**Kick-off: latching lever switch for conveyor emergency stops**

Our conveyor customers need an emergency stop that people can reach anywhere along a belt. We will build a lever limit switch worked by two pull cords, one running each way along the frame. It is a middle-priced product, 2,000 a year.

**Function**
- A pull on either cord stops the belt. The installer must be able to choose a trip pull from under 100 N to over 150 N.
- No stop signal without latching: once the contacts have changed over, the switch stays tripped until someone resets it by hand at the switch.
- Reset takes one hand and a push of no more than 80 N.
- Its state must be readable from 20 m.
- Two changeover contacts, 20 A, up to 480 V AC: one for the starter, one for an alarm.

**Abuse**
- A 300 N pull on a cord.
- When latched, a 200 N hand force square to the lever, 50 mm from its end, trying to turn it back without the proper reset.

**Surroundings**
- Outdoors, with dust, rain and hosing: IP65 once wired.

**Fits**
- Existing brackets: three 3/8 in bolts, two 70 mm apart and the third 152 mm from their line, midway between them.
- Three 3/4 NPT conduit entries.
- Cords end in 6 mm hooks.

**Size and service**
- Lever aside, it fits a 220 mm square on the frame. The whole is no deeper than 250 mm.
- No more than 5 kg, so that one person can hold it while bolting it up.
- The electrician must be able to open it without anything hanging on the wires.

Processes and suppliers are open.

**Design reasoning**

**What the brief asks of the mechanism**

Three torques matter. The trip torque must be small enough for a person on a long cord. A 300 N cord pull gives about 12 N m at the end of the swing (300 N × 46 mm × cos 30°). A hand forcing the latched lever gives about 31 N m (200 N × 157 mm). The latch must therefore hold nearly ten times what trips the switch, so tripping and latching need separate parts.

**1. One shaft, one arm, two cords.** The arm crosses the shaft. One cord pulls left from a hole on one side of the shaft, the other pulls right from the opposite side, and both turn it the same way. Holes at 23, 34.5 and 46 mm on each side give three trip pulls from one torque. The 7.1 mm holes pass the 6 mm hooks and are countersunk on both faces.

**2. A detent that drives the arm on.** Two spring-loaded pins press on opposite sides of a cam with seats 60° apart. A single pin would need twice the spring force and would push it all into the shaft bushes; opposed pins cancel.
- Each spring gives 52 N in a seat (3.5 N/mm × 15 mm).
- Halfway up the flank each pin presses with about 63 N at 31 mm radius. With greased friction the side force is about 0.76 of that: 2 × 63 N × 0.031 m × 0.76 = 3.0 N m. Seal and latch friction bring it to about 3.4 N m, to be tested.
- A broad, round lobe would let the arm rest on top. These flanks meet in a crest of only 3 mm radius at 30°, so the pins drive the cam on from soon after it.

**3. Contacts that change only after the crest.** A flat on the switch cam leaves both levers free when ready. Its edge first touches them at 35°, and the contacts should change over at 42 to 45°. I estimate that the arm could hang at 25 to 37° with dry grease, which is still before changeover. An arm that has given a signal runs on to the latch.

**4. A positive latch.** The detent alone would give way at a few N m against the hand's 31. So the shaft also slides. At 60° two 6 mm hardened pins meet holes in a fixed keeper plate, and a spring drives them 3.5 mm in.
- At 17 mm radius each pin carries 31 N m / (2 × 17 mm), about 910 N.
- Pushing the arm in 4.5 mm frees the pins with 1 mm to spare; the hand then turns it back.
- The latch spring gives 40 N home (1.15 N/mm × 34.5 mm) and 45 N pushed in. One of 64 N pushed in would take the reset push to 88 N, over the brief's 80. A long, soft spring loses little of its force on the way home.
- The holes are 8 mm, 1 mm larger all round, so that the pins find them despite tolerances.

**5. An arm that is also the flag.** A separate indicator would need another moving joint outdoors. Instead the flat bar, 31.75 × 7.94 mm in S355, is twisted on edge and bent 55°. The flag lies 85° across the housing when ready and 25° off its long axis when tripped. It is powder coated red. The 200 N hand load bends the twisted part to about 200 N × 90 mm / 334 mm³ = 54 MPa.

**6. The mechanism hangs from the cover.** Switches fixed in the base would leave the wiring undisturbed, but cam and levers would then meet across a joint whose bolts have 0.65 mm of play, and could not be set before closing. On the cover, everything is set on the bench, and the base stays a wiring box. The price is that the wires move with the cover.

A 190 mm chain takes its weight. The cover must rise about 61 mm to clear, and the chain's ends sit 71 mm apart in height, so about 140 mm, led round the flange, would just do. A 450 mm earth lead stays slack.

**7. Aluminium housing.** Base and cover hold roughly 0.8 litre of metal: about 2.2 kg in aluminium, nearly 6 kg in iron, which alone breaks the 5 kg limit. Walls are 5 mm. A 1 mm chloroprene gasket is squeezed to 0.8 mm by six bolts outside the opening.

**8. Shaft and bearings.** The shaft is to be cold-worked stainless 304. It turns and slides in two PTFE-lined bushes, 20 and 14 mm, with a lip seal outside them. Its weakest section in the torque path is the 12 mm seat with its 2.5 mm keyway. Taken as a 9.5 mm round, 31 N m gives about 185 MPa in shear. Annealed 304 yields at about 120 MPa in shear, so cold-worked bar with a stated yield strength must be specified; the model says only 304.

**Making 2,000 a year**

- **Base and cover:** gravity die cast in A356, then machined. Sand would give rougher, thicker walls; a pressure die is hard to repay at this volume. The process asks for 1.5° draft, fillets and even walls. The cover's bush and seal seats are cut from one side in one set-up.
- **Arm:** sawn from flat bar, heated, twisted, bent, drilled, plug-welded to the shaft and coated.
- **Shaft, sleeves, pins, switch cam, spacer:** turned from bar. The detent pins are hardened and ground.
- **Detent cam, keeper, locking plate:** laser blanks. Cam and keeper are case hardened where pins run.
- **Gasket and terminal shields:** cut on steel-rule dies. **Reset plate:** laser cut. **Switch spacer:** sawn bar.
- **Springs:** coiled from wire.
- **Bought:** microswitches, bushes, seal, key, dowels, plugs, chain and fasteners.

**Assembly**

1. Weld the arm to the shaft, coat it, and pin on the reset plate.
2. Press bushes and greased seal into the cover; add latch spring and shaft. Clamp the shaft pushed in.
3. Fit key, detent cam and spacer, then the keeper on its ledge, with one end of the earth lead.
4. Add the locking plate with its pins, switch cam, washer and nut. Release the clamp.
5. Screw in the sleeves; add greased pins, springs and plugs. Set the trip torque with the plugs.
6. Screw on switch spacer, shields and switches.
7. Lay the gasket on the base, connect the lead's other end, add the supply's earth screw, and bolt the cover down.
8. Fit port plugs, transport cap and chain. Test trip, latch and reset.

**Check against the brief**

- **Trip pull under 100 to over 150 N:** estimated at about 80, 110 and 175 N from the three holes; to be tested. Dried grease could raise the lowest to about 130 N, which misses the 100 N, so a regreasing interval or a longer-lasting grease must be fixed before release.
- **No signal without latching:** expected from the angles above, but in doubt if the switch faces up, where the latch spring has only 3 N to spare (see the reset push); to be tested with the bought switches and with dry grease.
- **Reset push, 80 N:** estimated at 69 N (spring 45 N, detent friction 17 N and seal about 7 N); to be tested, as both frictions are estimates. Missed if the switch faces down: the hand must then lift the arm's 13 N as well, which makes 82 N. Home, the spring's 40 N beats those 24 N of friction by 16 N, but by only 3 N if the switch faces up and the spring must also lift the arm's 13 N. With dry grease it might not latch, so that must be tested before the switch is released. Neither position is settled: the arm must be made lighter or the detent friction lower, or the buyer asked to rule both out.
- **One-hand reset:** not shown; whether one hand can push with 69 N and start the turn against the detent has to be tried.
- **Readable from 20 m:** to be tested.
- **Contacts:** met by two changeover switches rated 20 A, 480 V.
- **300 N cord pull:** to be tested. At the end of the swing the cam stops against the detent pins' sides, about 200 N each.
- **200 N on the latched lever:** to be tested. The keeper's screws see 31 N m / 44 mm, about 700 N each, against about 1,050 N of friction grip. The keeper has no dowels, so this relies on tightening to 8 N m.
- **IP65:** to be tested, with conduit or plugs in every port.
- **Mounting and conduit:** met; 10.3 mm holes on the given triangle, three 3/4 NPT ports.
- **220 mm square:** met, about 182 × 173 mm over plugs, cap and hanging chain.
- **Depth 250 mm:** met, 219 mm at the flag's upper edge.
- **Mass 5 kg:** estimated 4.4 kg; to be weighed.
- **Opening:** the 190 mm chain is long enough, but its load rating must still be checked against the hanging cover. The wires must have slack; how much is to be worked out for the installer.
- **Price:** not costed.

Other trade-offs: the latch holes' play alone would let the tripped arm go back 3.4°, with the contacts still changed over. No partition separates the two switches' wires, and a chafed one could put the starter's voltage on the alarm circuit. This hazard stays open: a partition must be added, and the installer's instructions must call for wires insulated for 480 V on both circuits, the alarm's too. The arm is welded, so a bent one means a new shaft too.

design.py (build123d, millimetres) builds the pieces and their assembly, and ends with product, the parts list, where each made piece names the folder of its shop programs.

FILE: design.py
from math import cos, degrees, pi, radians, sin, sqrt, tan

from build123d import *


# Housing
DRAFT, WALL, BLEND = 1.5, 5, 3
FLANGE = (152, 172, 10)  # width, length, corner radius
BOX = (109, 131, 12)  # at the flanges
ROOM = (99, 121, 7)  # at the joint faces
BOLTS = [(-69, -54), (69, -54), (69, 54), (-69, 54), (0, 79), (0, -79)]
BOLT_D, BOLT_PITCH, BOLT_L, BOLT_HOLE = 6.35, 1.27, 19.05, 7  # 1/4-20 UNC x 3/4
BOLT_AF, BOLT_HEAD, BOLT_THREAD = 11.1, 4, 12
GASKET, GASKET_T, GASKET_GAP = (151.5, 171.5, 10), 1, 0.8  # thickness free and squeezed

# Base: heights from the mounting face
BASE_H, UNDER, UNDER_SLOPE, BELLY = 87, 78, 0.6, 4  # joint face, flange's underside, box's underside
FOOT, FOOT_T, FOOT_Y, FOOT_BLEND = (29.5, 29.5, 4), 16, 69, 2
MOUNTS, MOUNT_D = [(-35, -76), (35, -76), (0, 76)], 10.3  # for 3/8 in bolts
FEET = [(x, FOOT_Y if y > 0 else -FOOT_Y) for x, y in MOUNTS]
# Conduit ports: 3/4-14 NPT, ASME B1.20.1, for pipe of 26.67; major diameter at the mouth, taper, pitch, and the 59/64 in tap drill
NPT_MAJOR, NPT_TAPER, PORT_PITCH, PORT_DRILL, PORT_THREAD = 26.57, 1 / 16, 1.814, 23.416, 18
PORT_D = round(NPT_MAJOR - NPT_TAPER * PORT_THREAD / 2, 2)  # the taper is drawn parallel, at its major diameter midway along
PORT_Z, PORT_BOSS, PORT_Y, FRONT_FACE, SIDE_FACE = 53, 42, -22, 85.5, 72
EARTHS = [(-28, -38), (28, -38)]  # one screw for the cover's lead, one free for the supply's earth
EARTH_BOSS, EARTH_Z, EARTH_THREAD = 14, 20, 9
PORTS = [Location((0, -FRONT_FACE, PORT_Z), (90, 0, 0)),
         Location((-SIDE_FACE, PORT_Y, PORT_Z), (90, -90, 0)),
         Location((SIDE_FACE, PORT_Y, PORT_Z), (90, 90, 0))]

# Cover and mechanism: heights from the cover's joint face
JOINT = BASE_H + GASKET_GAP
COVER_H, COVER_FLANGE = 80, 8
SHAFT_Y, BOSS_D, BOSS_TOP = 9.5, 35, 99
HUB_D, HUB_END = 30, 35
BORE, BUSH_D, BUSH_L, BUSH_Z = 20, 23, 15, 76.5  # the shaft turns and slides in two PTFE-lined bushes, ISO 3547
NECK_BORE, NECK_BUSH_D, NECK_BUSH_L, NECK_FLANGE, NECK_FLANGE_T = 14, 16, 12, 22, 1  # this one's flange carries the latch spring
SPRING_ROOM, BORE_FLOOR = 22.5, 46.5
SEAL_D, SEAL_W, SEAL_FLOOR = 30, 7, BOSS_TOP - 7.3  # seat to DIN 3760
# The three H7 seats as (diameter, top, bottom, width of the lead-in)
SEATS, LEAD_IN = [(SEAL_D, BOSS_TOP, SEAL_FLOOR, 0.6), (BUSH_D, SEAL_FLOOR, BUSH_Z, 0.4), (NECK_BUSH_D, BORE_FLOOR, HUB_END, 1)], 60
SLEEVE_Z, SLEEVE_SEAT, SEAT_D = 25, 52.5, 21
LUG_W, LUG_FACE, LUG_END = 26, 36, 12
POST_W, POST_X, POST_Y, POST_THREAD = 14, 22, 42, 12  # ledge for the keeper
LEDGE_CUT, LEDGE_CUT_Y = (60, 15.875), SHAFT_Y + POST_Y - 1  # its milled seat

# Flag arm: flat bar 1 1/4 x 5/16 in, twisted and bent hot
ARM_W, ARM_T, ARM_EDGE, ARM_Z, ARM_ANGLE, ARM_HEEL = 31.75, 7.94, 0.8, 111, 30, 62
TWIST_AT, TWIST_L, TWIST_SHIFT = 90, 40, 7  # the twist carries the bar toward its outer edge
BEND_AT, BEND_R, BEND, FLAG_L = 101, 30, 55, 130
BEND_END = BEND_AT + BEND_R * radians(BEND)
CORD_D, CORD_SINK = 7.1, 8.5  # countersunk on both faces to spare the cord
CORD_HOLES = [side * (23 + 11.5 * k) for side in (-1, 1) for k in range(3)]
SPIGOT_D, WELD_SINK = 15, 20  # plug weld under the reset plate
PLATE, PLATE_T = (30, 36), 0.61
RIVET_D, RIVET_L, RIVET_HOLE, RIVET_Y = 2, 5, 2.3, 14.5

# Latch
SWING, PUSH, LATCH = 60, 4.5, 3.5  # trip angle, reset stroke, depth of the pins in the keeper
PLAY, SEAT_BORE = 0.05, 12
KEY_W, KEY_L, KEY_SINK, KEY_TO, KEY_ANGLE = 4, 45, 2.5, 7.8, 142  # DIN 6885; its angle times the switch cam
KEYWAY = KEY_W + PLAY  # D10: the hubs slide on
CAM_T, CAM_R, SEAT_R, LOBE_ANGLE = 12.7, 31.5, 28, SWING / 2 - KEY_ANGLE
FLANK, LOBE_R, CREST_R = 26, 29.5, 3  # pressure angle at the seats; the flanks meet in a point, so from 34 degrees on the arm snaps home
FIXTURE_HOLES, FIXTURE_D = PolarLocations(19, 2, start_angle=LOBE_ANGLE + 90).locations, 9  # hold the cam while it is milled
KEEPER_T, KEEPER_W, KEEPER_Y, KEEPER_HOLE, M6_HOLE = 4.5, 58, (-39, 48), 21, 6.2
BOND_AT = (0, POST_Y)  # the cover's own earth screw, in the keeper
LOCK, LOCK_T = (48, 24, 6), 12.7
DOWEL_D, DOWEL_L, DOWEL_AT, DOWEL_HOLE, LATCH_HOLE = 6, 18, 17, 5.98, 8
SWITCH_CAM_D, SWITCH_CAM_L, FLAT = 28.575, 40, 8  # the flat's edge meets the levers at 35 degrees; the contacts change over at 42 to 45
LEDGE = HUB_END - CAM_T - PUSH
KEEPER_Z = LEDGE - KEEPER_T
LOCK_Z = KEEPER_Z + LATCH - DOWEL_L
SPACER_D, SPACER_L = 19.05, HUB_END - CAM_T - LOCK_Z - LOCK_T
STACK_END = LOCK_Z - SWITCH_CAM_L
NUT_D, NUT_PITCH, STUD_L, RELIEF_D, RELIEF_W = 10, 1.5, 16, 7.7, 3
LATCH_SPRING = dict(wire=1.5, outer=18, active_coils=10, free_length=62, fitted_length=27.5)  # 40 N latched, 45 N pushed in
SPRING_Z = BORE_FLOOR + NECK_FLANGE_T
SHOULDER, SEAT_END, KEY_Z = SPRING_Z + LATCH_SPRING["fitted_length"], STACK_END + 1, HUB_END - 0.5 - KEY_L / 2

# Detents, greased: they trip at 3.4 N m, a pull of about 80, 110 or 175 N from the outer cord hole to the inner
SLEEVE_D, SLEEVE_OUT = 19.05, 33.5
SLEEVE_THREAD, SLEEVE_PITCH, SLEEVE_IN, SLEEVE_RELIEF = 16, 1.5, 20.5, 13.7
PIN_BORE, PIN_L, POCKET_D, POCKET_FLOOR = 10, 40, 7.8, 7  # the spring lies inside the pin
PLUG_D, PLUG_PITCH, PLUG_L, PLUG_THREAD = 12, 1.75, 10, 13  # with the plug at its thread's end, pin and spring still clear the crest
PIN_TIP, PLUG_FACE = SEAT_R - PIN_BORE / 2, SLEEVE_SEAT + SLEEVE_OUT - PLUG_L
DETENT_SPRING = dict(wire=1.2, outer=7.2, active_coils=24, free_length=61, fitted_length=PLUG_FACE - PIN_TIP - POCKET_FLOOR)  # 52 N in a seat

# Switches; the installer wires them into the starter's fused control circuit
SWITCH_L, SWITCH_T, SWITCH_Y, SWITCH_PITCH = 49, 17.5, (-7, 12), 25.4
HINGE, LEVER_L, LEVER_TOP, LEVER_SWING = (-19, 16), 38, 17.5, 8.5
SWITCH_AT = -SWITCH_CAM_D / 2 - LEVER_TOP
SWITCH_SCREWS = [(side * SWITCH_PITCH / 2, 0) for side in (-1, 1)]
BLOCK, SHIELD, SHIELD_T, M4_HOLE = (38, 9.525, 22.225), (56, 28), 0.5, 4.5

# Earth lead from keeper to base, 450 long so that it stays slack when the cover hangs on its chain
WIRE_END = (17.8, 0, 2)  # where it leaves a ring terminal
LEAD_WAY = [(36, 42, 86), (34, 52, 70), (-34, 52, 64), (-34, 52, 46), (34, 52, 40), (40, 28, 24),
            (36, -4, 15), (16, -4, 14), (14, 46, 14), (-34, 48, 14), (-32, 8, 20)]

# Tether chain, 190 long so that the cover lifts clear of the base: its end eyes and the joints between its links
CHAIN_WIRE, EYE_R, EYE_SEAT, EYE_SPOT, CHAIN_THREAD = 1.5, 3, 53, 15.875, 8
COVER_EYE = (-EYE_SEAT - CHAIN_WIRE / 2, 6, JOINT + 54)
BASE_EYE = (-SIDE_FACE - CHAIN_WIRE / 2, -7, 71)
CHAIN_WAY = [(-60, 4, 130), (-65, -3.5, 121), (-67, -4, 108), (-74, -10, 101), (-81, -13, 91), (-84, -14, 78), (-89, -14, 66), (-91, -12, 53),
             (-86, -6, 43), (-82, 5, 40), (-76, 14, 45), (-78, 20, 56), (-77, 16, 67), (-78, 5, 73)]

UP = (Align.CENTER, Align.CENTER, Align.MIN)
DOWN = (Align.CENTER, Align.CENTER, Align.MAX)


def tapped_hole(d, pitch, depth):
    CounterBoreHole(round(d - pitch, 1) / 2, d / 2, depth, depth + 2 * pitch)


def keyed_bore():
    Circle(SEAT_BORE / 2, mode=Mode.SUBTRACT)
    Rectangle(KEY_TO, KEYWAY, align=(Align.MIN, Align.CENTER), mode=Mode.SUBTRACT)


def turned(*outline):
    with BuildSketch(Plane.XZ) as half:
        Polygon(*outline, align=None)
    return half.sketch


def drafted(sketch, amount, angle=DRAFT):
    """An extrusion that narrows away from its sketch, or widens if the angle is negative."""
    face = sketch.faces()[0]
    way = face.normal_at() * amount
    with BuildPart(mode=Mode.PRIVATE) as prism:
        extrude(sketch, amount)
        draft([f for f in prism.faces() if abs(f.normal_at().dot(way)) < 1e-3], Plane(face.center(), z_dir=way), angle)
    return prism.part


def rounded(size, z):
    with BuildSketch(Plane.XY.offset(z), mode=Mode.PRIVATE) as outline:
        RectangleRounded(*size)
    return outline.sketch


def base_room():
    with BuildPart() as room:
        add(drafted(rounded(ROOM, BASE_H), BELLY + WALL - BASE_H))
        with Locations(*[(x, y, EARTH_Z) for x, y in EARTHS]):
            Cone(EARTH_BOSS / 2 + 1, EARTH_BOSS / 2, EARTH_Z - BELLY, align=DOWN, mode=Mode.SUBTRACT)
        fillet(room.edges().group_by(Axis.Z)[0], BLEND)
    return room.part


def base_body():
    waist = UNDER - UNDER_SLOPE
    with BuildPart() as foot:
        add(drafted(rounded(FOOT, 0), FOOT_T + 1, -4))
        split(bisect_by=Plane(Location((0, 0, FOOT_T), (1, 0, 0))), keep=Keep.BOTTOM)
        fillet(foot.faces().sort_by(Axis.Z)[-1].edges(), 1.5)
    with BuildPart() as base:
        loft([rounded(BOX, waist), rounded(FLANGE, UNDER)], ruled=True)  # the flange's underside has draft for the slides
        add(drafted(rounded(FLANGE, UNDER), BASE_H - UNDER))
        add(drafted(rounded(BOX, waist), BELLY - waist))
        fillet(base.edges().group_by(Axis.Z)[0], WALL + BLEND)
        for port, reach in zip(PORTS, (FRONT_FACE - BOX[1] / 2, *[SIDE_FACE - BOX[0] / 2] * 2)):
            with BuildSketch(Plane(port), mode=Mode.PRIVATE) as boss:
                Circle(PORT_BOSS / 2)
                Rectangle(PORT_BOSS, UNDER - PORT_Z + 2, align=(Align.CENTER, Align.MIN))
            add(drafted(boss.sketch, -reach - BLEND, -DRAFT))
            fillet([e for e in base.edges(Select.NEW) if 0.2 < e.bounding_box().size.Z < 2], BLEND + 1)
        on_wall = [e for e in base.edges() if abs(e.center().X) < BOX[0] / 2 + 0.1 and abs(e.center().Y) < BOX[1] / 2 + 0.1]
        fillet([e for e in on_wall if e.bounding_box().min.Z > FOOT_T and e.center().Z < UNDER], BLEND)
        with Locations(*[Location((x, y), 180 * (y > 0)) for x, y in FEET]):
            add(foot.part)
        fillet(base.edges(Select.NEW), FOOT_BLEND)
    return base.part


def make_base():
    with BuildPart() as base:
        add(base_body())
        add(base_room(), mode=Mode.SUBTRACT)
        with Locations(*[(x, y, BASE_H) for x, y in BOLTS]):
            tapped_hole(BOLT_D, BOLT_PITCH, BOLT_THREAD)
        with Locations(*MOUNTS):
            Cylinder(MOUNT_D / 2, FOOT_T + 1, align=UP, mode=Mode.SUBTRACT)
        with Locations(*PORTS):
            CounterBoreHole(PORT_DRILL / 2, PORT_D / 2, PORT_THREAD, 30)
        with Locations(*[(x, y, EARTH_Z) for x, y in EARTHS]):
            tapped_hole(5, 0.8, EARTH_THREAD)
        with Locations(Location((-SIDE_FACE, *BASE_EYE[1:]), (0, -90, 0))):
            tapped_hole(4, 0.7, CHAIN_THREAD)
    return base.part


def cover_body():
    with BuildPart() as cover:
        add(drafted(rounded(FLANGE, 0), COVER_FLANGE))
        fillet(cover.edges().group_by(Axis.Z)[-1], 1.5)
        add(drafted(rounded(BOX, COVER_FLANGE), COVER_H - COVER_FLANGE))
        fillet(cover.edges().group_by(Axis.Z)[-1], BLEND)
        with Locations((0, SHAFT_Y, COVER_H)):
            Cone(BOSS_D / 2 + 0.5, BOSS_D / 2, BOSS_TOP - COVER_H, align=UP)
        fillet(cover.edges().group_by(Axis.Z)[-1], 1)
        for z, radius in (COVER_FLANGE, 4), (COVER_H, 5):
            fillet(cover.faces().filter_by_position(Axis.Z, z - 0.01, z + 0.01)[0].inner_wires().edges(), radius)
    return cover.part


def cover_room():
    roof = COVER_H - WALL
    with BuildPart() as room:
        add(drafted(rounded(ROOM, 0), roof))
        with GridLocations(2 * LUG_FACE + LUG_W, 0, 2, 1), Locations((0, SHAFT_Y)):  # lugs for the sleeves
            add(drafted(rounded((LUG_W, LUG_W, 4), LUG_END), roof, -1), mode=Mode.SUBTRACT)
        with GridLocations(2 * POST_X, 0, 2, 1), Locations((0, SHAFT_Y + POST_Y + POST_W / 2)):  # ledge for the keeper
            add(drafted(rounded((POST_W, 2 * POST_W, 4), LEDGE - 1), roof, -1), mode=Mode.SUBTRACT)
        upright = [e for e in room.edges() if e.bounding_box().size.Z > 20 and e.bounding_box().min.Z > 1]
        fillet([e for e in upright if max(abs(e.center().X) - ROOM[0] / 2, e.center().Y - ROOM[1] / 2) > -2], BLEND + 1)
        fillet(room.edges().filter_by(Axis.Y).filter_by_position(Axis.Z, LUG_END - 0.01, LUG_END + 0.01).sort_by(SortBy.LENGTH)[-2:], 2)
        with Locations((0, SHAFT_Y, HUB_END)):
            Cone(HUB_D / 2, BOSS_D / 2, COVER_H - HUB_END, align=UP, mode=Mode.SUBTRACT)
        fillet(room.edges().group_by(Axis.Z)[-1], BLEND)
    return room.part


def make_cover():
    with BuildPart() as cover:
        add(cover_body())
        add(cover_room(), mode=Mode.SUBTRACT)
        with BuildSketch(Plane.XY.offset(LEDGE)):
            with Locations((0, LEDGE_CUT_Y)):
                SlotCenterToCenter(*LEDGE_CUT)
        extrude(amount=-2, mode=Mode.SUBTRACT)
        with Locations(*BOLTS):
            Hole(BOLT_HOLE / 2, COVER_FLANGE + 1)
        with Locations((0, SHAFT_Y, BOSS_TOP)):
            Hole(SPRING_ROOM / 2, BOSS_TOP - BORE_FLOOR)
        for d, top, bottom, lead in SEATS:
            with Locations((0, SHAFT_Y, top)):
                CounterSinkHole(d / 2, d / 2 + lead, top - bottom, LEAD_IN)
        with Locations(*[Location((side * POST_X, SHAFT_Y + POST_Y, LEDGE), (180, 0, 0)) for side in (-1, 1)]):
            tapped_hole(6, 1, POST_THREAD)
        with Locations(*[Location((side * SLEEVE_SEAT, SHAFT_Y, SLEEVE_Z), (0, side * 90, 0)) for side in (-1, 1)]):
            CounterBoreHole(SLEEVE_THREAD / 2, SEAT_D / 2, 0, SLEEVE_IN)
        with Locations(Location((-EYE_SEAT, COVER_EYE[1], COVER_EYE[2] - JOINT), (0, -90, 0))):
            Cylinder(EYE_SPOT / 2, 3, align=UP, mode=Mode.SUBTRACT)
            tapped_hole(4, 0.7, CHAIN_THREAD)
    return cover.part


def make_gasket():
    with BuildPart() as gasket:
        with BuildSketch():
            RectangleRounded(*GASKET)
            RectangleRounded(*ROOM, mode=Mode.SUBTRACT)
            with Locations(*BOLTS):
                Circle(BOLT_HOLE / 2, mode=Mode.SUBTRACT)
        extrude(amount=GASKET_T)
    return gasket.part


def arm_station(s):
    """Place on the bar's centre line at length s from the shaft (y along it, x across), and its twist there."""
    turn = min(max(degrees((s - BEND_AT) / BEND_R), 0), BEND)
    share = (1 - cos(pi * min(max((s - TWIST_AT) / TWIST_L, 0), 1))) / 2
    return Pos(BEND_R - TWIST_SHIFT * share, min(s, BEND_AT), ARM_T / 2) * Rot(Z=-turn) * Pos(-BEND_R, max(s - BEND_END, 0)), 90 * share


TWIST_STATIONS = [TWIST_AT + (BEND_END - TWIST_AT) * k / 12 for k in range(13)]


def make_arm():
    sections = [Plane(place * Rot(Y=twist) * Rot(X=-90)) for place, twist in map(arm_station, TWIST_STATIONS)]
    with BuildPart() as arm:
        with BuildSketch(*sections):
            Rectangle(ARM_W, ARM_T)
        loft()
        for plane, length in (sections[0], -TWIST_AT - ARM_HEEL), (sections[-1], FLAG_L):
            with BuildSketch(plane):
                Rectangle(ARM_W, ARM_T)
            extrude(amount=length)
        fillet([e for e in arm.edges() if e.length > ARM_W + 1], ARM_EDGE)
        with Locations(*[Location((0, y, z), (0, flip, 0)) for y in CORD_HOLES for z, flip in ((ARM_T, 0), (0, 180))]):
            CounterSinkHole(CORD_D / 2, CORD_SINK / 2, counter_sink_angle=90)
        with Locations((0, 0, ARM_T)):
            CounterSinkHole(SPIGOT_D / 2, WELD_SINK / 2, counter_sink_angle=90)
            with GridLocations(0, 2 * RIVET_Y, 1, 2):
                Hole(RIVET_D / 2, RIVET_L + 0.5)
    return arm.part


def make_reset_plate():
    with BuildPart() as plate:
        with BuildSketch():
            RectangleRounded(*PLATE, 0.5)
            with GridLocations(0, 2 * RIVET_Y, 1, 2):
                Circle(RIVET_HOLE / 2, mode=Mode.SUBTRACT)
        extrude(amount=PLATE_T)
    return plate.part


# The shaft's outline as (diameter, height), from the stud to the spigot
STUD_END, SHAFT_TOP = SEAT_END - STUD_L, ARM_Z + ARM_T - 0.5
SHAFT = [(NUT_D - 2, STUD_END), (NUT_D, STUD_END + 1), (NUT_D, SEAT_END - RELIEF_W), (RELIEF_D, SEAT_END - RELIEF_W), (RELIEF_D, SEAT_END),
         (SEAT_BORE - 1, SEAT_END), (SEAT_BORE - 0.03, SEAT_END + 0.5), (SEAT_BORE - 0.03, HUB_END),
         (NECK_BORE - PLAY, HUB_END), (NECK_BORE - PLAY, SHOULDER),
         (BORE - 1, SHOULDER), (BORE - PLAY, SHOULDER + 1.5), (BORE - PLAY, ARM_Z), (SPIGOT_D - PLAY, ARM_Z), (SPIGOT_D - PLAY, SHAFT_TOP)]


def make_shaft():
    with BuildPart() as shaft:
        revolve(turned((0, STUD_END), *[(d / 2, z) for d, z in SHAFT], (0, SHAFT_TOP)).faces(), Axis.Z)
        with BuildSketch(Plane.YZ.offset(SEAT_BORE / 2 - KEY_SINK)):
            with Locations((0, KEY_Z)):
                SlotOverall(KEY_L, KEY_W, rotation=90)
        extrude(amount=KEY_W, mode=Mode.SUBTRACT)
    return shaft.part


def make_detent_cam():
    """Two pointed lobes, each between two seats; the flanks of the large sectors stop against the pins' sides."""
    nose = PIN_BORE / 2
    normal = Vector(1, 0).rotate(Axis.Z, SWING / 2 + FLANK)
    touch = Vector(SEAT_R, 0).rotate(Axis.Z, SWING / 2) - normal * nose
    foot, tip = (Vector(x, nose).rotate(Axis.Z, SWING / 2) for x in (SEAT_R, sqrt(CAM_R**2 - nose**2)))
    with BuildLine() as half:
        mirror(TangentArc(touch, (LOBE_R, 0), tangent=normal.rotate(Axis.Z, -90)), Plane.XZ)
        RadiusArc(touch, foot, nose)
        Line(foot, tip)
        RadiusArc(tip, (-tip.X, tip.Y), -CAM_R)
        Line((-tip.X, tip.Y), (-foot.X, foot.Y))
        RadiusArc((-foot.X, foot.Y), (-touch.X, touch.Y), nose)
    with BuildPart() as cam:
        with BuildSketch() as face:
            make_face([edge.rotate(Axis.Z, LOBE_ANGLE + turn) for edge in half.edges() for turn in (0, 180)])
            fillet(face.vertices().sort_by_distance((0, 0))[-6:-4], CREST_R)
            fillet(face.vertices().sort_by_distance((0, 0))[-4:], 1)
            keyed_bore()
            with Locations(*FIXTURE_HOLES):
                Circle(FIXTURE_D / 2, mode=Mode.SUBTRACT)
        extrude(amount=CAM_T)
    return cam.part


def make_cam_spacer():
    with BuildPart() as spacer:
        with BuildSketch():
            Circle(SPACER_D / 2)
            keyed_bore()
        extrude(amount=SPACER_L)
    return spacer.part


DOWELS = PolarLocations(DOWEL_AT, 2, start_angle=ARM_ANGLE - KEY_ANGLE).locations
LATCH_HOLES = [Rot(Z=KEY_ANGLE) * dowel for dowel in DOWELS]


def make_locking_plate():
    with BuildPart() as plate:
        with BuildSketch():
            RectangleRounded(*LOCK, rotation=ARM_ANGLE - KEY_ANGLE)
            keyed_bore()
            with Locations(*DOWELS):
                Circle(DOWEL_HOLE / 2, mode=Mode.SUBTRACT)
        extrude(amount=LOCK_T)
    return plate.part


def make_keeper():
    with BuildPart() as keeper:
        with BuildSketch():
            with Locations((0, sum(KEEPER_Y) / 2)):
                RectangleRounded(KEEPER_W, KEEPER_Y[1] - KEEPER_Y[0], 3)
        extrude(amount=KEEPER_T)
        Hole(KEEPER_HOLE / 2)
        with Locations(*LATCH_HOLES):
            Hole(LATCH_HOLE / 2)
        with Locations((-POST_X, POST_Y), (POST_X, POST_Y)):
            Hole(M6_HOLE / 2)
        with Locations((0, SWITCH_AT)), Locations(*SWITCH_SCREWS):
            Hole(4 / 2)  # M4
        with Locations(BOND_AT):
            Hole(5 / 2)  # M5
    return keeper.part


def make_switch_cam():
    with BuildPart() as cam:
        with BuildSketch():
            Circle(SWITCH_CAM_D / 2)
            split(bisect_by=Plane.YZ.offset(-FLAT))
            keyed_bore()
        extrude(amount=SWITCH_CAM_L)
    return cam.part

def make_switch_spacer():
    with BuildPart() as block:
        Box(*BLOCK, align=UP)
        with Locations(*SWITCH_SCREWS):
            Hole(M4_HOLE / 2)
    return block.part

def make_shield():
    with BuildPart() as shield:
        with BuildSketch() as sheet:
            with Locations((0, SWITCH_Y[1] - SHIELD[1] / 2)):
                Rectangle(*SHIELD)
            chamfer(sheet.vertices().group_by(Axis.Y)[0], 4)
            with Locations(*SWITCH_SCREWS):
                Circle(M4_HOLE / 2, mode=Mode.SUBTRACT)
        extrude(amount=SHIELD_T)
    return shield.part


# The sleeve's outside as (diameter, height) from its shoulder
SLEEVE = [(SLEEVE_THREAD - 2, -SLEEVE_IN), (SLEEVE_THREAD, 1 - SLEEVE_IN), (SLEEVE_THREAD, -RELIEF_W), (SLEEVE_RELIEF, -RELIEF_W), (SLEEVE_RELIEF, 0),
          (SLEEVE_D, 0), (SLEEVE_D, SLEEVE_OUT - 0.5), (SLEEVE_D - 1, SLEEVE_OUT)]


def make_detent_sleeve():
    with BuildPart() as sleeve:
        revolve(turned((0, -SLEEVE_IN), *[(d / 2, z) for d, z in SLEEVE], (0, SLEEVE_OUT)).faces(), Axis.Z)
        Hole(PIN_BORE / 2)
        with Locations((0, 0, SLEEVE_OUT)):
            tapped_hole(PLUG_D, PLUG_PITCH, PLUG_THREAD)
    return sleeve.part


def make_detent_pin():
    r = (PIN_BORE - PLAY) / 2
    with BuildPart() as pin:
        with BuildSketch(Plane.XZ):
            with BuildLine():
                TangentArc((0, 0), (r, r), tangent=(1, 0))
                Polyline((r, r), (r, PIN_L), (0, PIN_L), (0, 0))
            make_face()
        revolve(axis=Axis.Z)
        with Locations((0, 0, PIN_L)):
            Hole(POCKET_D / 2, PIN_L - POCKET_FLOOR)
    return pin.part


def make_spring(wire, outer, fitted_length, **_):
    # drawn as the room that its coils take
    with BuildPart() as spring:
        Cylinder(outer / 2, fitted_length, align=UP)
        Hole(outer / 2 - wire)
    return spring.part


def make_latch_spring():
    return make_spring(**LATCH_SPRING)


def make_detent_spring():
    return make_spring(**DETENT_SPRING)


# Bought parts

def make_switch_body():
    low, high = SWITCH_Y
    with BuildPart() as body:
        with BuildSketch():
            with Locations((0, (low + high) / 2)):
                RectangleRounded(SWITCH_L, high - low, 2)
            with Locations(*SWITCH_SCREWS):
                Circle(4.3 / 2, mode=Mode.SUBTRACT)
        extrude(amount=SWITCH_T)
        with Locations((HINGE[0], high + 2, SWITCH_T / 2)):
            with Locations((0, 0, -4.5), (0, 0, 4.5)):
                Box(7, 8, 2)  # ears for the lever's pin
            with Locations((0, HINGE[1] - high - 2)):
                Cylinder(1.05, 11, mode=Mode.SUBTRACT)
        with Locations(Location((-10, high, SWITCH_T / 2), (90, 0, 0))):
            Hole(2.5, 3)
        with Locations(Location((0, low, SWITCH_T / 2), (90, 0, 0))), GridLocations(18, 0, 3, 1):
            Box(9, 9, 1.5, align=UP)  # screw terminals: normally closed, normally open, common
            Cylinder(3.5, 4.5, align=UP)
            with Locations((0, 0, 4.5)):
                Box(1, 8, 2, mode=Mode.SUBTRACT)
    return body.part


def make_switch_lever():
    with BuildPart() as lever:
        with Locations((*HINGE, SWITCH_T / 2)):
            Cylinder(1, 11)
        with Locations((HINGE[0] + LEVER_L / 2 - 1, LEVER_TOP - 0.4, SWITCH_T / 2)):
            Box(LEVER_L, 0.8, 6)
        with Locations(Location((-10, LEVER_TOP - 0.4, SWITCH_T / 2), (90, 0, 0))):
            Cylinder(1.5, 7, align=UP)  # the plunger
    return lever.part


def make_chain():
    """Jack chain: each link is a wire bent to two eyes at right angles; the end eyes lie flat under the screws."""
    def eye(centre, toward, normal, tail=()):
        plane = Plane(centre, x_dir=toward - normal * toward.dot(normal), z_dir=normal)
        return [plane.from_local_coords(p) for p in (*[Vector(EYE_R, 0).rotate(Axis.Z, a) for a in range(15, 300, 35)], *tail)]

    joints = [Vector(p) for p in (COVER_EYE, *CHAIN_WAY, BASE_EYE)]
    inset, tail, wall = EYE_R - CHAIN_WIRE / 2 - 0.2, [(3, -2), (4.5, -1.2)], Vector(1, 0, 0)
    links, normal = [], wall
    for a, b in zip(joints, joints[1:]):
        along = (b - a).normalized()
        normal = normal.cross(along).normalized()
        near = eye(a + along * inset, along, normal) if links else eye(a, along, wall, tail)
        normal = normal.cross(along)
        far = eye(b, -along, wall, tail) if b is joints[-1] else eye(b - along * inset, -along, normal)
        with BuildPart() as link:
            with BuildLine():
                wire = Spline(*near, *far[::-1])
            with BuildSketch(Plane(wire @ 0, z_dir=wire % 0)):
                Circle(CHAIN_WIRE / 2)
            sweep()
        links.append(link.solid())
    return Part(links)


def make_shaft_bush():
    with BuildPart() as bush:
        Cylinder(BUSH_D / 2, BUSH_L, align=UP)
        chamfer(bush.edges().filter_by(GeomType.CIRCLE), 1, tan(radians(20)), reference=bush.faces().filter_by(GeomType.CYLINDER)[0])
        Hole(BORE / 2)
        chamfer(bush.edges().filter_by(GeomType.CIRCLE).sort_by(SortBy.RADIUS)[:2], 0.3)
        with Locations((0, -BUSH_D / 2)):
            Box(0.28, BUSH_D, 3 * BUSH_L, mode=Mode.SUBTRACT)  # the strip's joint, away from the cord's pull
    return bush.part


def make_neck_bush():
    with BuildPart() as bush:
        Cylinder(NECK_BUSH_D / 2, NECK_BUSH_L - NECK_FLANGE_T, align=DOWN)
        chamfer(bush.edges().sort_by(Axis.Z)[0], 0.6, 0.6 * tan(radians(20)), reference=bush.faces().filter_by(GeomType.CYLINDER)[0])
        Cylinder(NECK_FLANGE / 2, NECK_FLANGE_T, align=UP)
        Hole(NECK_BORE / 2)
        fillet(bush.edges().group_by(Axis.Z)[-1].sort_by(SortBy.RADIUS)[0], 0.9)
        with Locations((0, -NECK_FLANGE / 2)):
            Box(0.23, NECK_FLANGE, 3 * NECK_BUSH_L, mode=Mode.SUBTRACT)
    return bush.part


def make_seal():
    r, lip = SEAL_D / 2 + 0.1, BORE / 2 - 0.1
    with BuildPart() as seal:
        revolve(turned((r - 0.4, 0), (r, -0.6), (r, -SEAL_W), (r - 1.4, -SEAL_W), (r - 1.4, -2), (lip + 2, -2), (lip + 2, -6.5), (lip + 1.3, -6.5),
                       (lip, -5), (lip + 1, -2), (lip, -0.5), (lip, 0)).faces(), Axis.Z)
    return seal.part


def hexagon(af, height):
    with BuildPart(mode=Mode.PRIVATE) as head:
        with BuildSketch():
            RegularPolygon(af / 2, 6, major_radius=False)
        extrude(amount=height)
        revolve(turned((0, 0), (af * 0.6, 0), (af * 0.6, height - af * 0.07), (af * 0.48, height), (0, height)).faces(), Axis.Z, mode=Mode.INTERSECT)
    return head.part


def make_bolt():
    with BuildPart() as bolt:
        Cylinder(BOLT_D / 2, BOLT_L, align=DOWN)
        chamfer(bolt.edges().sort_by(Axis.Z)[0], 0.6)
        add(hexagon(BOLT_AF, BOLT_HEAD))
    return bolt.part


def make_nut():
    with BuildPart() as nut:
        add(hexagon(16, 8.4))
        Hole(NUT_D / 2)
    return nut.part


def make_pan_screw(d, length):
    head, high = {4: (8, 3.1), 5: (9.5, 3.7)}[d]
    with BuildPart() as screw:
        Cylinder(head / 2, high, align=UP)
        fillet(screw.edges().sort_by(Axis.Z)[-1], high * 0.55)
        Cylinder(d / 2, length, align=DOWN)
        for angle in 0, 90:
            with Locations(Location((0, 0, high), angle)):
                Box(d, d / 4, high, mode=Mode.SUBTRACT)
    return screw.part


def make_socket_screw(d, length):
    head, key = {4: (7, 3), 6: (10, 5)}[d]
    with BuildPart() as screw:
        Cylinder(head / 2, d, align=UP)
        Cylinder(d / 2, length, align=DOWN)
        with BuildSketch(Plane.XY.offset(d)):
            RegularPolygon(key / 2, 6, major_radius=False)
        extrude(amount=-0.55 * d, mode=Mode.SUBTRACT)
    return screw.part


def make_washer(bore, outside, thick, split=False):
    with BuildPart() as washer:
        Cylinder(outside / 2, thick, align=UP)
        Hole(bore / 2)
        if split:
            with Locations(Location((outside / 2, 0, thick / 2), (30, 0, 0))):
                Box(outside, 0.4, 4 * thick, mode=Mode.SUBTRACT)
    return washer.part


def make_ring_terminal():
    with BuildPart() as terminal:
        with BuildSketch():
            Circle(9.5 / 2)
            Rectangle(8, 3.4, align=(Align.MIN, Align.CENTER))
            Circle(5.3 / 2, mode=Mode.SUBTRACT)
        extrude(amount=0.8)
        with BuildSketch(Plane.YZ.offset(7.3)):  # barrel and sleeve as one
            with Locations((0, 2)):
                Circle(4.9 / 2)
        extrude(amount=10.5)
        with Locations(Location(WIRE_END, (0, 90, 0))):
            Hole(1.8, 6)
    return terminal.part


def make_adjusting_plug():
    with BuildPart() as plug:
        Cylinder(PLUG_D / 2, PLUG_L, align=DOWN)
        chamfer(plug.edges().filter_by(GeomType.CIRCLE), 0.6)
        with BuildSketch():
            RegularPolygon(3, 6, major_radius=False)
        extrude(amount=-4.8, mode=Mode.SUBTRACT)
    return plug.part


def make_port_plug():
    with BuildPart() as plug:
        with Locations((0, 0, 4)):
            Cylinder(PORT_D / 2, 16, align=DOWN)
            chamfer(plug.edges().filter_by(GeomType.CIRCLE), 1)
            Box(15.9, 15.9, 11.5, align=UP)
        chamfer(plug.edges().group_by(Axis.Z)[-1], 0.8)
    return plug.part


def make_port_cap():
    r = PORT_D / 2 + 0.03
    with BuildPart() as cap:
        revolve(turned((0, -12), (r - 0.6, -12), (r, -8), (r, 0), (15, 0), (15, 1.2), (r - 1.5, 1.2), (r - 2, -11), (0, -11)).faces(), Axis.Z)
    return cap.part


def make_key():
    with BuildPart() as key:
        with BuildSketch(Plane.YZ):
            SlotOverall(KEY_L, KEY_W, rotation=90)
        extrude(amount=KEY_W)
    return key.part


def make_dowel():
    with BuildPart() as dowel:
        Cylinder(DOWEL_D / 2, DOWEL_L, align=UP)
        chamfer(dowel.edges().filter_by(GeomType.CIRCLE), 0.4)
    return dowel.part


def make_drive_pin():
    with BuildPart() as pin:
        Cylinder(RIVET_D / 2 + 0.004, RIVET_L, align=DOWN)  # as driven: its ridges are squeezed back into the grooves
        with BuildSketch(Plane.XZ):
            with BuildLine():
                TangentArc((0, 1.2), (1.75, 0), tangent=(1, 0))
                Polyline((1.75, 0), (0, 0), (0, 1.2))
            make_face()
        revolve(axis=Axis.Z)
    return pin.part


if __name__ == "__main__":
    centre = Pos(0, SHAFT_Y, JOINT)
    keyed = centre * Rot(Z=KEY_ANGLE)
    arm = centre * Pos(Z=ARM_Z) * Rot(Z=ARM_ANGLE)
    detents = [centre * Location((0, 0, SLEEVE_Z), (0, side * 90, 0)) for side in (1, -1)]
    posts = [centre * Location((side * POST_X, POST_Y, KEEPER_Z), (180, 0, 0)) for side in (1, -1)]
    block = centre * Pos(0, SWITCH_AT, KEEPER_Z - BLOCK[2])
    switches = [block * Pos(Z=-SHIELD_T - k * SWITCH_T) for k in (1, 2)]
    switch_screws = [switches[1] * Location((x, y, -SHIELD_T), (180, 0, 0)) for x, y in SWITCH_SCREWS]
    bolts = [Location((x, y, JOINT + COVER_FLANGE), 90 * bool(x)) for x, y in BOLTS]
    chain_screws = [Location((x - CHAIN_WIRE / 2, y, z), (0, -90, 0)) for x, y, z in (COVER_EYE, BASE_EYE)]
    supply_earth = Pos(*EARTHS[1], EARTH_Z)
    earths = [Location((*EARTHS[0], EARTH_Z), 90), centre * Location((*BOND_AT, KEEPER_Z), (180, 0, 25))]
    wire_ends = [Plane(place * Pos(Z=1) * Pos(WIRE_END)) for place in earths]
    assembly = Compound(children=[
        make_base(),  # Base-1
        Pos(Z=(BASE_H + JOINT - GASKET_T) / 2) * make_gasket(),  # Gasket-1
        Pos(Z=JOINT) * make_cover(),  # Cover-1
        *[place * make_washer(6.5, 12.4, 1.6, True) for place in bolts],  # Flange lock washer
        *[place * Pos(Z=1.6) * make_bolt() for place in bolts],  # Flange bolt
        centre * Pos(Z=BORE_FLOOR) * make_neck_bush(),  # Neck bush-1
        centre * Pos(Z=BUSH_Z) * make_shaft_bush(),  # Shaft bush-1
        centre * Pos(Z=SEAL_FLOOR + SEAL_W) * make_seal(),  # Shaft seal-1
        keyed * make_shaft(),  # Shaft-1
        arm * make_arm(),  # Flag arm-1
        arm * Pos(Z=ARM_T) * make_reset_plate(),  # Reset plate-1
        *[arm * Pos(0, y, ARM_T + PLATE_T) * make_drive_pin() for y in (-RIVET_Y, RIVET_Y)],  # Drive pin
        centre * Pos(Z=SPRING_Z) * make_latch_spring(),  # Latch spring-1
        keyed * Pos(SEAT_BORE / 2 - KEY_SINK, 0, KEY_Z) * make_key(),  # Key-1
        keyed * Pos(Z=HUB_END - CAM_T) * make_detent_cam(),  # Detent cam-1
        keyed * Pos(Z=LOCK_Z + LOCK_T) * make_cam_spacer(),  # Cam spacer-1
        centre * Pos(Z=KEEPER_Z) * make_keeper(),  # Keeper plate-1
        *[place * make_washer(6.1, 9.9, 1.6, True) for place in posts],  # Keeper lock washer
        *[place * Pos(Z=1.6) * make_socket_screw(6, 16) for place in posts],  # Keeper screw
        keyed * Pos(Z=LOCK_Z) * make_locking_plate(),  # Locking plate-1
        *[keyed * Pos(Z=LOCK_Z) * place * make_dowel() for place in DOWELS],  # Locking pin
        keyed * Pos(Z=STACK_END) * make_switch_cam(),  # Switch cam-1
        keyed * Pos(Z=STACK_END - 2.2) * make_washer(10.2, 18.1, 2.2, True),  # Shaft lock washer-1
        keyed * Pos(Z=STACK_END - 2.2) * Rot(X=180) * make_nut(),  # Shaft nut-1
        *[place * Pos(Z=SLEEVE_SEAT) * make_detent_sleeve() for place in detents],  # Detent sleeve
        *[place * Pos(Z=PIN_TIP) * make_detent_pin() for place in detents],  # Detent pin
        *[place * Pos(Z=PIN_TIP + POCKET_FLOOR) * make_detent_spring() for place in detents],  # Detent spring
        *[place * Pos(Z=SLEEVE_SEAT + SLEEVE_OUT) * make_adjusting_plug() for place in detents],  # Adjusting plug
        block * make_switch_spacer(),  # Switch spacer-1
        *[place * Pos(Z=-SHIELD_T) * make_shield() for place in (block, switches[1])],  # Terminal shield
        *[place * make_switch_body() for place in switches],  # Microswitch
        *[place * make_switch_lever() for place in switches],  # Microswitch lever
        *[place * make_washer(4.3, 9, 0.8) for place in switch_screws],  # Switch washer
        *[place * Pos(Z=0.8) * make_washer(4.1, 7.6, 0.9, True) for place in switch_screws],  # Switch lock washer
        *[place * Pos(Z=1.7) * make_socket_screw(4, 65) for place in switch_screws],  # Switch screw
        *[place * make_washer(5.3, 10, 1) for place in (*earths, supply_earth)],  # Earth washer
        *[place * Pos(Z=1) * make_ring_terminal() for place in earths],  # Ring terminal
        *[place * Pos(Z=1) * make_washer(5.1, 9.2, 1.2, True) for place in (*[e * Pos(Z=0.8) for e in earths], supply_earth)],  # Earth lock washer
        earths[0] * Pos(Z=3) * make_pan_screw(5, 10),  # Earth screw-1
        supply_earth * Pos(Z=2.2) * make_pan_screw(5, 10),  # Earth screw-2
        earths[1] * Pos(Z=3) * make_pan_screw(5, 8),  # Cover earth screw-1
        make_chain(),  # Chain-1
        *[place * make_washer(4.1, 7.6, 0.9, True) for place in chain_screws],  # Chain lock washer
        *[place * Pos(Z=0.9) * make_pan_screw(4, 8) for place in chain_screws],  # Chain screw
        *[place * Rot(Z=35) * make_port_plug() for place in PORTS[1:]],  # Port plug
        PORTS[0] * make_port_cap(),  # Port cap-1
    ])

    def made(folder, material, finish):
        return {"folder": folder, "material": material, "finish": finish}

    def bought(name, finish="zinc steel", **more):
        return {"bought": name, "finish": finish, **more}

    def thread(d, pitch, start, end, male=True):
        return {"male": male, "d": d, "pitch": pitch, "from": start, "to": end}

    def put(*copies, way=(0, 0, 1), travel=120):
        return {"put": copies, "from": way, "travel": travel}

    def both(piece, count=2):
        return [f"{piece}-{k + 1}" for k in range(count)]

    def on_axis(x, z):
        return (x, SHAFT_Y, JOINT + z)

    BELOW, SIDES = (0, 0, -1), {1: 1, 2: -1}
    SWITCH = "basic microswitch with hinge lever, SPDT, screw terminals, 20 A 480 V"
    LINED = "mild steel strip with sintered bronze and PTFE lining"
    M4_LOCK, M5_LOCK = "spring lock washer M4, DIN 127 B, 4.1 x 7.6 x 0.9", "spring lock washer M5, DIN 127 B, 5.1 x 9.2 x 1.2"
    grip = Plane(arm * arm_station(BEND_END + FLAG_L - 50)[0])
    EARTH_STACK = ("Earth washer", "Ring terminal", "Earth lock washer")
    keyway = (cos(radians(KEY_ANGLE)), sin(radians(KEY_ANGLE)))
    product = {
        "name": "Conveyor pull-cord stop switch",
        "yearly": 2000,
        "pieces": {
            "Base": made("base", "aluminium A356", "cast aluminium"),
            "Cover": {**made("cover", "aluminium A356", "cast aluminium"), "threads": [
                thread(SLEEVE_THREAD, SLEEVE_PITCH, (s * SLEEVE_SEAT, SHAFT_Y, SLEEVE_Z), (s * LUG_FACE, SHAFT_Y, SLEEVE_Z), False) for s in (1, -1)]},
            "Gasket": made("gasket", "rubber CR", "black rubber"),
            "Flag arm": made("flag_arm", "structural steel S355", "#8f1c1f paint"),
            "Reset plate": made("reset_plate", "aluminium 5052-H32", "aluminium"),
            "Shaft": made("shaft", "stainless steel 304", "stainless steel"),
            "Latch spring": made("latch_spring", "spring steel", "bright steel"),
            "Detent cam": made("detent_cam", "case-hardening steel 16MnCr5", "blackened steel"),
            "Cam spacer": made("cam_spacer", "free-cutting steel 11SMnPb30", "zinc steel"),
            "Keeper plate": made("keeper", "case-hardening steel 16MnCr5", "blackened steel"),
            "Locking plate": made("locking_plate", "alloy steel 42CrMo4", "zinc steel"),
            "Switch cam": made("switch_cam", "free-cutting steel 11SMnPb30", "zinc steel"),
            "Detent sleeve": {**made("detent_sleeve", "stainless steel 303", "stainless steel"), "threads": [
                thread(SLEEVE_THREAD, SLEEVE_PITCH, (0, 0, -RELIEF_W), (0, 0, -SLEEVE_IN))]},
            "Detent pin": made("detent_pin", "stainless steel 420", "ground steel"),
            "Detent spring": made("detent_spring", "stainless steel 304", "stainless steel"),
            "Switch spacer": made("switch_spacer", "aluminium 6061-T6", "aluminium"),
            "Terminal shield": made("shield", "PC V0", "grey plastic"),
            "Flange bolt": bought("hexagon bolt 1/4-20 UNC x 3/4, stainless", "stainless steel", material="stainless steel 304",
                                  threads=[thread(BOLT_D, BOLT_PITCH, (0, 0, 0), (0, 0, -BOLT_L))]),
            "Flange lock washer": bought("spring lock washer 1/4 in, stainless", "stainless steel", material="stainless steel 304"),
            "Shaft seal": bought("rotary shaft seal 20 x 30 x 7, type AS, nbr", "black rubber", material="rubber NBR"),
            "Shaft bush": bought("wrapped composite bush 20 x 23 x 15", "tin-plated steel", material=LINED, grams=11.4),
            "Neck bush": bought("flanged composite bush 14 x 16 x 12, flange 22", "tin-plated steel", material=LINED, grams=5.6),
            "Drive pin": bought("grooved pin 2 x 5, round head, stainless, ISO 8746", "stainless steel", material="stainless steel 304"),
            "Key": bought("parallel key DIN6885 A 4 x 4 x 45, steel C45", "bright steel", material="steel C45"),
            "Locking pin": bought("hardened dowel pin 6 m6 x 18, steel, ISO 8734", "ground steel", material="hardened steel, 60 HRC"),
            "Keeper screw": bought("ISO4762 M6x16"),  # tightened to 8 N m, so that a forced flag doesn't shift the keeper
            "Keeper lock washer": bought("spring lock washer M6, DIN 7980, square section, 6.1 x 9.9 x 1.6", material="zinc steel"),
            "Shaft nut": bought("ISO4032 M10"),  # tightened to 15 N m; the key carries the torque
            "Shaft lock washer": bought("spring lock washer M10, DIN 127 B, 10.2 x 18.1 x 2.2", material="zinc steel"),
            "Adjusting plug": bought("set screw M12 x 10, flat point, stainless, with a locking and sealing polyamide coat", "stainless steel",
                                     material="stainless steel 304", threads=[thread(PLUG_D, PLUG_PITCH, (0, 0, 0), (0, 0, -PLUG_L))]),
            "Microswitch": bought(SWITCH, "black plastic", material="bakelite", grams=30),
            "Microswitch lever": bought(SWITCH, "stainless steel", material="stainless steel 304", grams=2),
            "Switch screw": bought("ISO4762 M4x65"),
            "Switch washer": bought("ISO7089 M4"),
            "Switch lock washer": bought(M4_LOCK, material="zinc steel"),
            "Earth screw": bought("ISO7045 M5x10"),
            "Cover earth screw": bought("ISO7045 M5x8"),
            "Earth lock washer": bought(M5_LOCK, material="zinc steel"),
            "Ring terminal": bought("crimp ring terminal M5, blue, 1.5-2.5 mm2", "tin", material="copper, tinned", grams=0.85),
            "Earth washer": bought("ISO7089 M5"),
            "Chain": bought("single jack chain, 1.5 mm wire, 15 links, stainless", "stainless steel", material="stainless steel 304"),
            "Chain lock washer": bought(M4_LOCK, "stainless steel", material="stainless steel 304"),
            "Chain screw": bought("ISO7045 M4x8", "stainless steel"),
            "Port plug": bought("square head pipe plug 3/4 NPT, zinc-plated", material="mild steel S235",
                                threads=[{**thread(PORT_D, PORT_PITCH, (0, 0, 4), (0, 0, -12)), "taper": "1:16"}]),
            "Port cap": bought("push-in protective cap for 3/4 NPT, polyethylene", "#b8443c plastic", material="LDPE"),
        },
        "bodies": {
            "housing": ["Base-1"],
            "arm": ["Shaft-1", "Flag arm-1", "Reset plate-1", *both("Drive pin"), "Key-1", "Detent cam-1", "Cam spacer-1", "Locking plate-1",
                    *both("Locking pin"), "Switch cam-1", "Shaft lock washer-1", "Shaft nut-1"],
            **{f"detent {k}": [f"Detent pin-{k}"] for k in SIDES},
            **{f"switch {k}": [f"Microswitch lever-{k}"] for k in (1, 2)},
        },
        "joins": [
            ["Flag arm-1", "Shaft-1", "weld"],  # TIG plug weld with 309L filler; its bead fills the countersink and is not drawn
            *[[pin, "Flag arm-1", "press"] for pin in both("Drive pin")],
            *[[pin, "Locking plate-1", "press"] for pin in both("Locking pin")],
            *[[part, "Cover-1", "press"] for part in ("Neck bush-1", "Shaft bush-1", "Shaft seal-1")],
            ["Port cap-1", "Base-1", "press"],  # for transport only; it grips the thread's crests, not its root as drawn
            *[[sleeve, "Cover-1", "glue"] for sleeve in both("Detent sleeve")],  # driven in by a stud driver, with anaerobic thread sealant
        ],

        "joints": [
            # Both detent pins hold the arm, and at turn 0 the locking pins latch it. Only the reset needs the full push:
            # the cord trips the arm as it stands at -LATCH, with the locking pins on the keeper
            {"name": "arm", "type": "turn-slide", "on": "housing", "moves": "arm", "at": on_axis(0, BOSS_TOP), "axis": (0, 0, 1),
             "range": {"slide": [-PUSH, 0], "turn": [-SWING, 0]}, "after": {"arm.slide": -PUSH}, "holds_by": ["Detent pin-1", "Detent cam-1"]},
            *[{"name": f"detent {k}", "type": "slide", "on": "housing", "moves": f"detent {k}", "at": on_axis(s * SEAT_R, SLEEVE_Z),
               "axis": (s, 0, 0), "range": [0, LOBE_R - PIN_TIP]} for k, s in SIDES.items()],
            *[{"name": f"switch {k + 1}", "type": "hinge", "on": "housing", "moves": f"switch {k + 1}",
               "at": (place * Pos(*HINGE, SWITCH_T / 2)).position, "axis": (0, 0, 1), "range": [0, LEVER_SWING]} for k, place in enumerate(switches)],
        ],
        "stops": [
            {"joint": "arm.slide", "at": 0, "between": ["Detent cam-1", "Cover-1"]},
            {"joint": "arm.slide", "at": -PUSH, "between": ["Detent cam-1", "Keeper plate-1"]},
            *[{"joint": "arm.turn", "at": end, "between": ["Detent cam-1", "Detent pin-1"]} for end in (-SWING, 0)],
        ],
        "followers": [
            *[{"joint": f"detent {k}", "between": [f"Detent pin-{k}", "Detent cam-1"], "toward": -1} for k in SIDES],
            *[{"joint": f"switch {k}", "between": [f"Microswitch lever-{k}", "Switch cam-1"], "toward": 1} for k in (1, 2)],
        ],
        "springs": [
            {"copy": "Latch spring-1", "from": ["housing", on_axis(0, SPRING_Z)], "to": ["arm", on_axis(0, SHOULDER)]},
            *[{"copy": f"Detent spring-{k}", "from": [f"detent {k}", on_axis(s * (PIN_TIP + POCKET_FLOOR), SLEEVE_Z)],
               "to": ["housing", on_axis(s * PLUG_FACE, SLEEVE_Z)]} for k, s in SIDES.items()],
        ],
        "cables": [{"d": 3.4, "finish": "green plastic", "through": [  # earth lead, 2.5 mm2
            ["housing", wire_ends[1].origin, wire_ends[1].x_dir], *[["housing", point] for point in LEAD_WAY], ["housing", wire_ends[0].origin, -wire_ends[0].x_dir]]}],
        "order": [
            {"group": "arm", "steps": [put("Shaft-1"), put("Flag arm-1"), put("Reset plate-1"), put(*both("Drive pin"))]},
            {"group": "lock", "steps": [put("Locking plate-1"), put(*both("Locking pin"))]},
            # Seal, detent cam, keeper's face, detent pins and their springs go in with low-temperature lithium grease, NLGI 2.
            # A bench clamp holds the arm pushed in until the shaft nut is on.
            {"group": "head", "steps": [
                put("Cover-1"), put("Neck bush-1"), put("Shaft bush-1"), put("Shaft seal-1"), put("Latch spring-1"), put("@arm", travel=170),
                {"put": ["Key-1"], "path": [(8 * keyway[0], 8 * keyway[1], 0), (0, 0, -100)]},
                *[put(*copies, way=BELOW) for copies in (
                    ["Detent cam-1"], ["Cam spacer-1"], ["Keeper plate-1"], both("Keeper lock washer"), both("Keeper screw"),
                    *[[f"{piece}-2"] for piece in EARTH_STACK], ["Cover earth screw-1"], ["@lock"], ["Switch cam-1"], ["Shaft lock washer-1"], ["Shaft nut-1"])],
                *[put(f"{piece}-{k}", way=(s, 0, 0)) for k, s in SIDES.items() for piece in ("Detent sleeve", "Detent pin", "Detent spring", "Adjusting plug")],
                *[put(*copies, way=BELOW) for copies in (
                    ["Switch spacer-1"], ["Terminal shield-1"], ["Microswitch-1", "Microswitch lever-1"], ["Microswitch-2", "Microswitch lever-2"],
                    ["Terminal shield-2"], both("Switch washer"), both("Switch lock washer"), both("Switch screw"))]]},
            put("Base-1"), put("Gasket-1"), *[put(f"{piece}-1") for piece in EARTH_STACK], put("Earth screw-1"),
            put("Earth washer-3"), put("Earth lock washer-3"), put("Earth screw-2"),
            put("@head"),  # already tied to the base by the earth lead
            put(*both("Flange lock washer", 6)), put(*both("Flange bolt", 6)),
            put("Port plug-1", way=(-1, 0, 0)), put("Port plug-2", way=(1, 0, 0)),  # with pipe sealant
            put("Port cap-1", way=(0, -1, 0)),
            *[put(*copies, way=(-1, 0, 0)) for copies in (["Chain-1"], both("Chain lock washer"), both("Chain screw"))],
        ],
        "show": [
            {"move": {"arm.slide": -PUSH}, "seconds": 0.8},  # reset: push in,
            {"move": {"arm.turn": -SWING}, "seconds": 1.6},  # turn back,
            {"move": {"arm.slide": -LATCH}, "seconds": 1},  # and let go: the pins stand on the keeper
            {"move": {"arm.turn": 0}, "seconds": 1.6},  # the cord trips it
            {"move": {"arm.slide": 0}, "seconds": 0.6},  # and it latches
        ],
        "spec": {
            "size": [177, None, 214], "volts": 480, "ip": 65,  # once a sealed conduit takes the cap's place
            "mates": [["Base-1", "3/4 NPT"], ["Base-1", "holes 70"]],
            "loads": [{"on": "Flag arm-1", "newtons": 300, "way": (1, 0, 0), "at": (arm * Pos(0, -max(CORD_HOLES), ARM_T / 2)).position},  # a hard pull on the cord
                      {"on": "Flag arm-1", "newtons": 200, "way": grip.x_dir, "at": grip.origin}],  # a hand forces the latched flag
        },
        "stands": False,
        "mounted": ["Base-1"],
    }
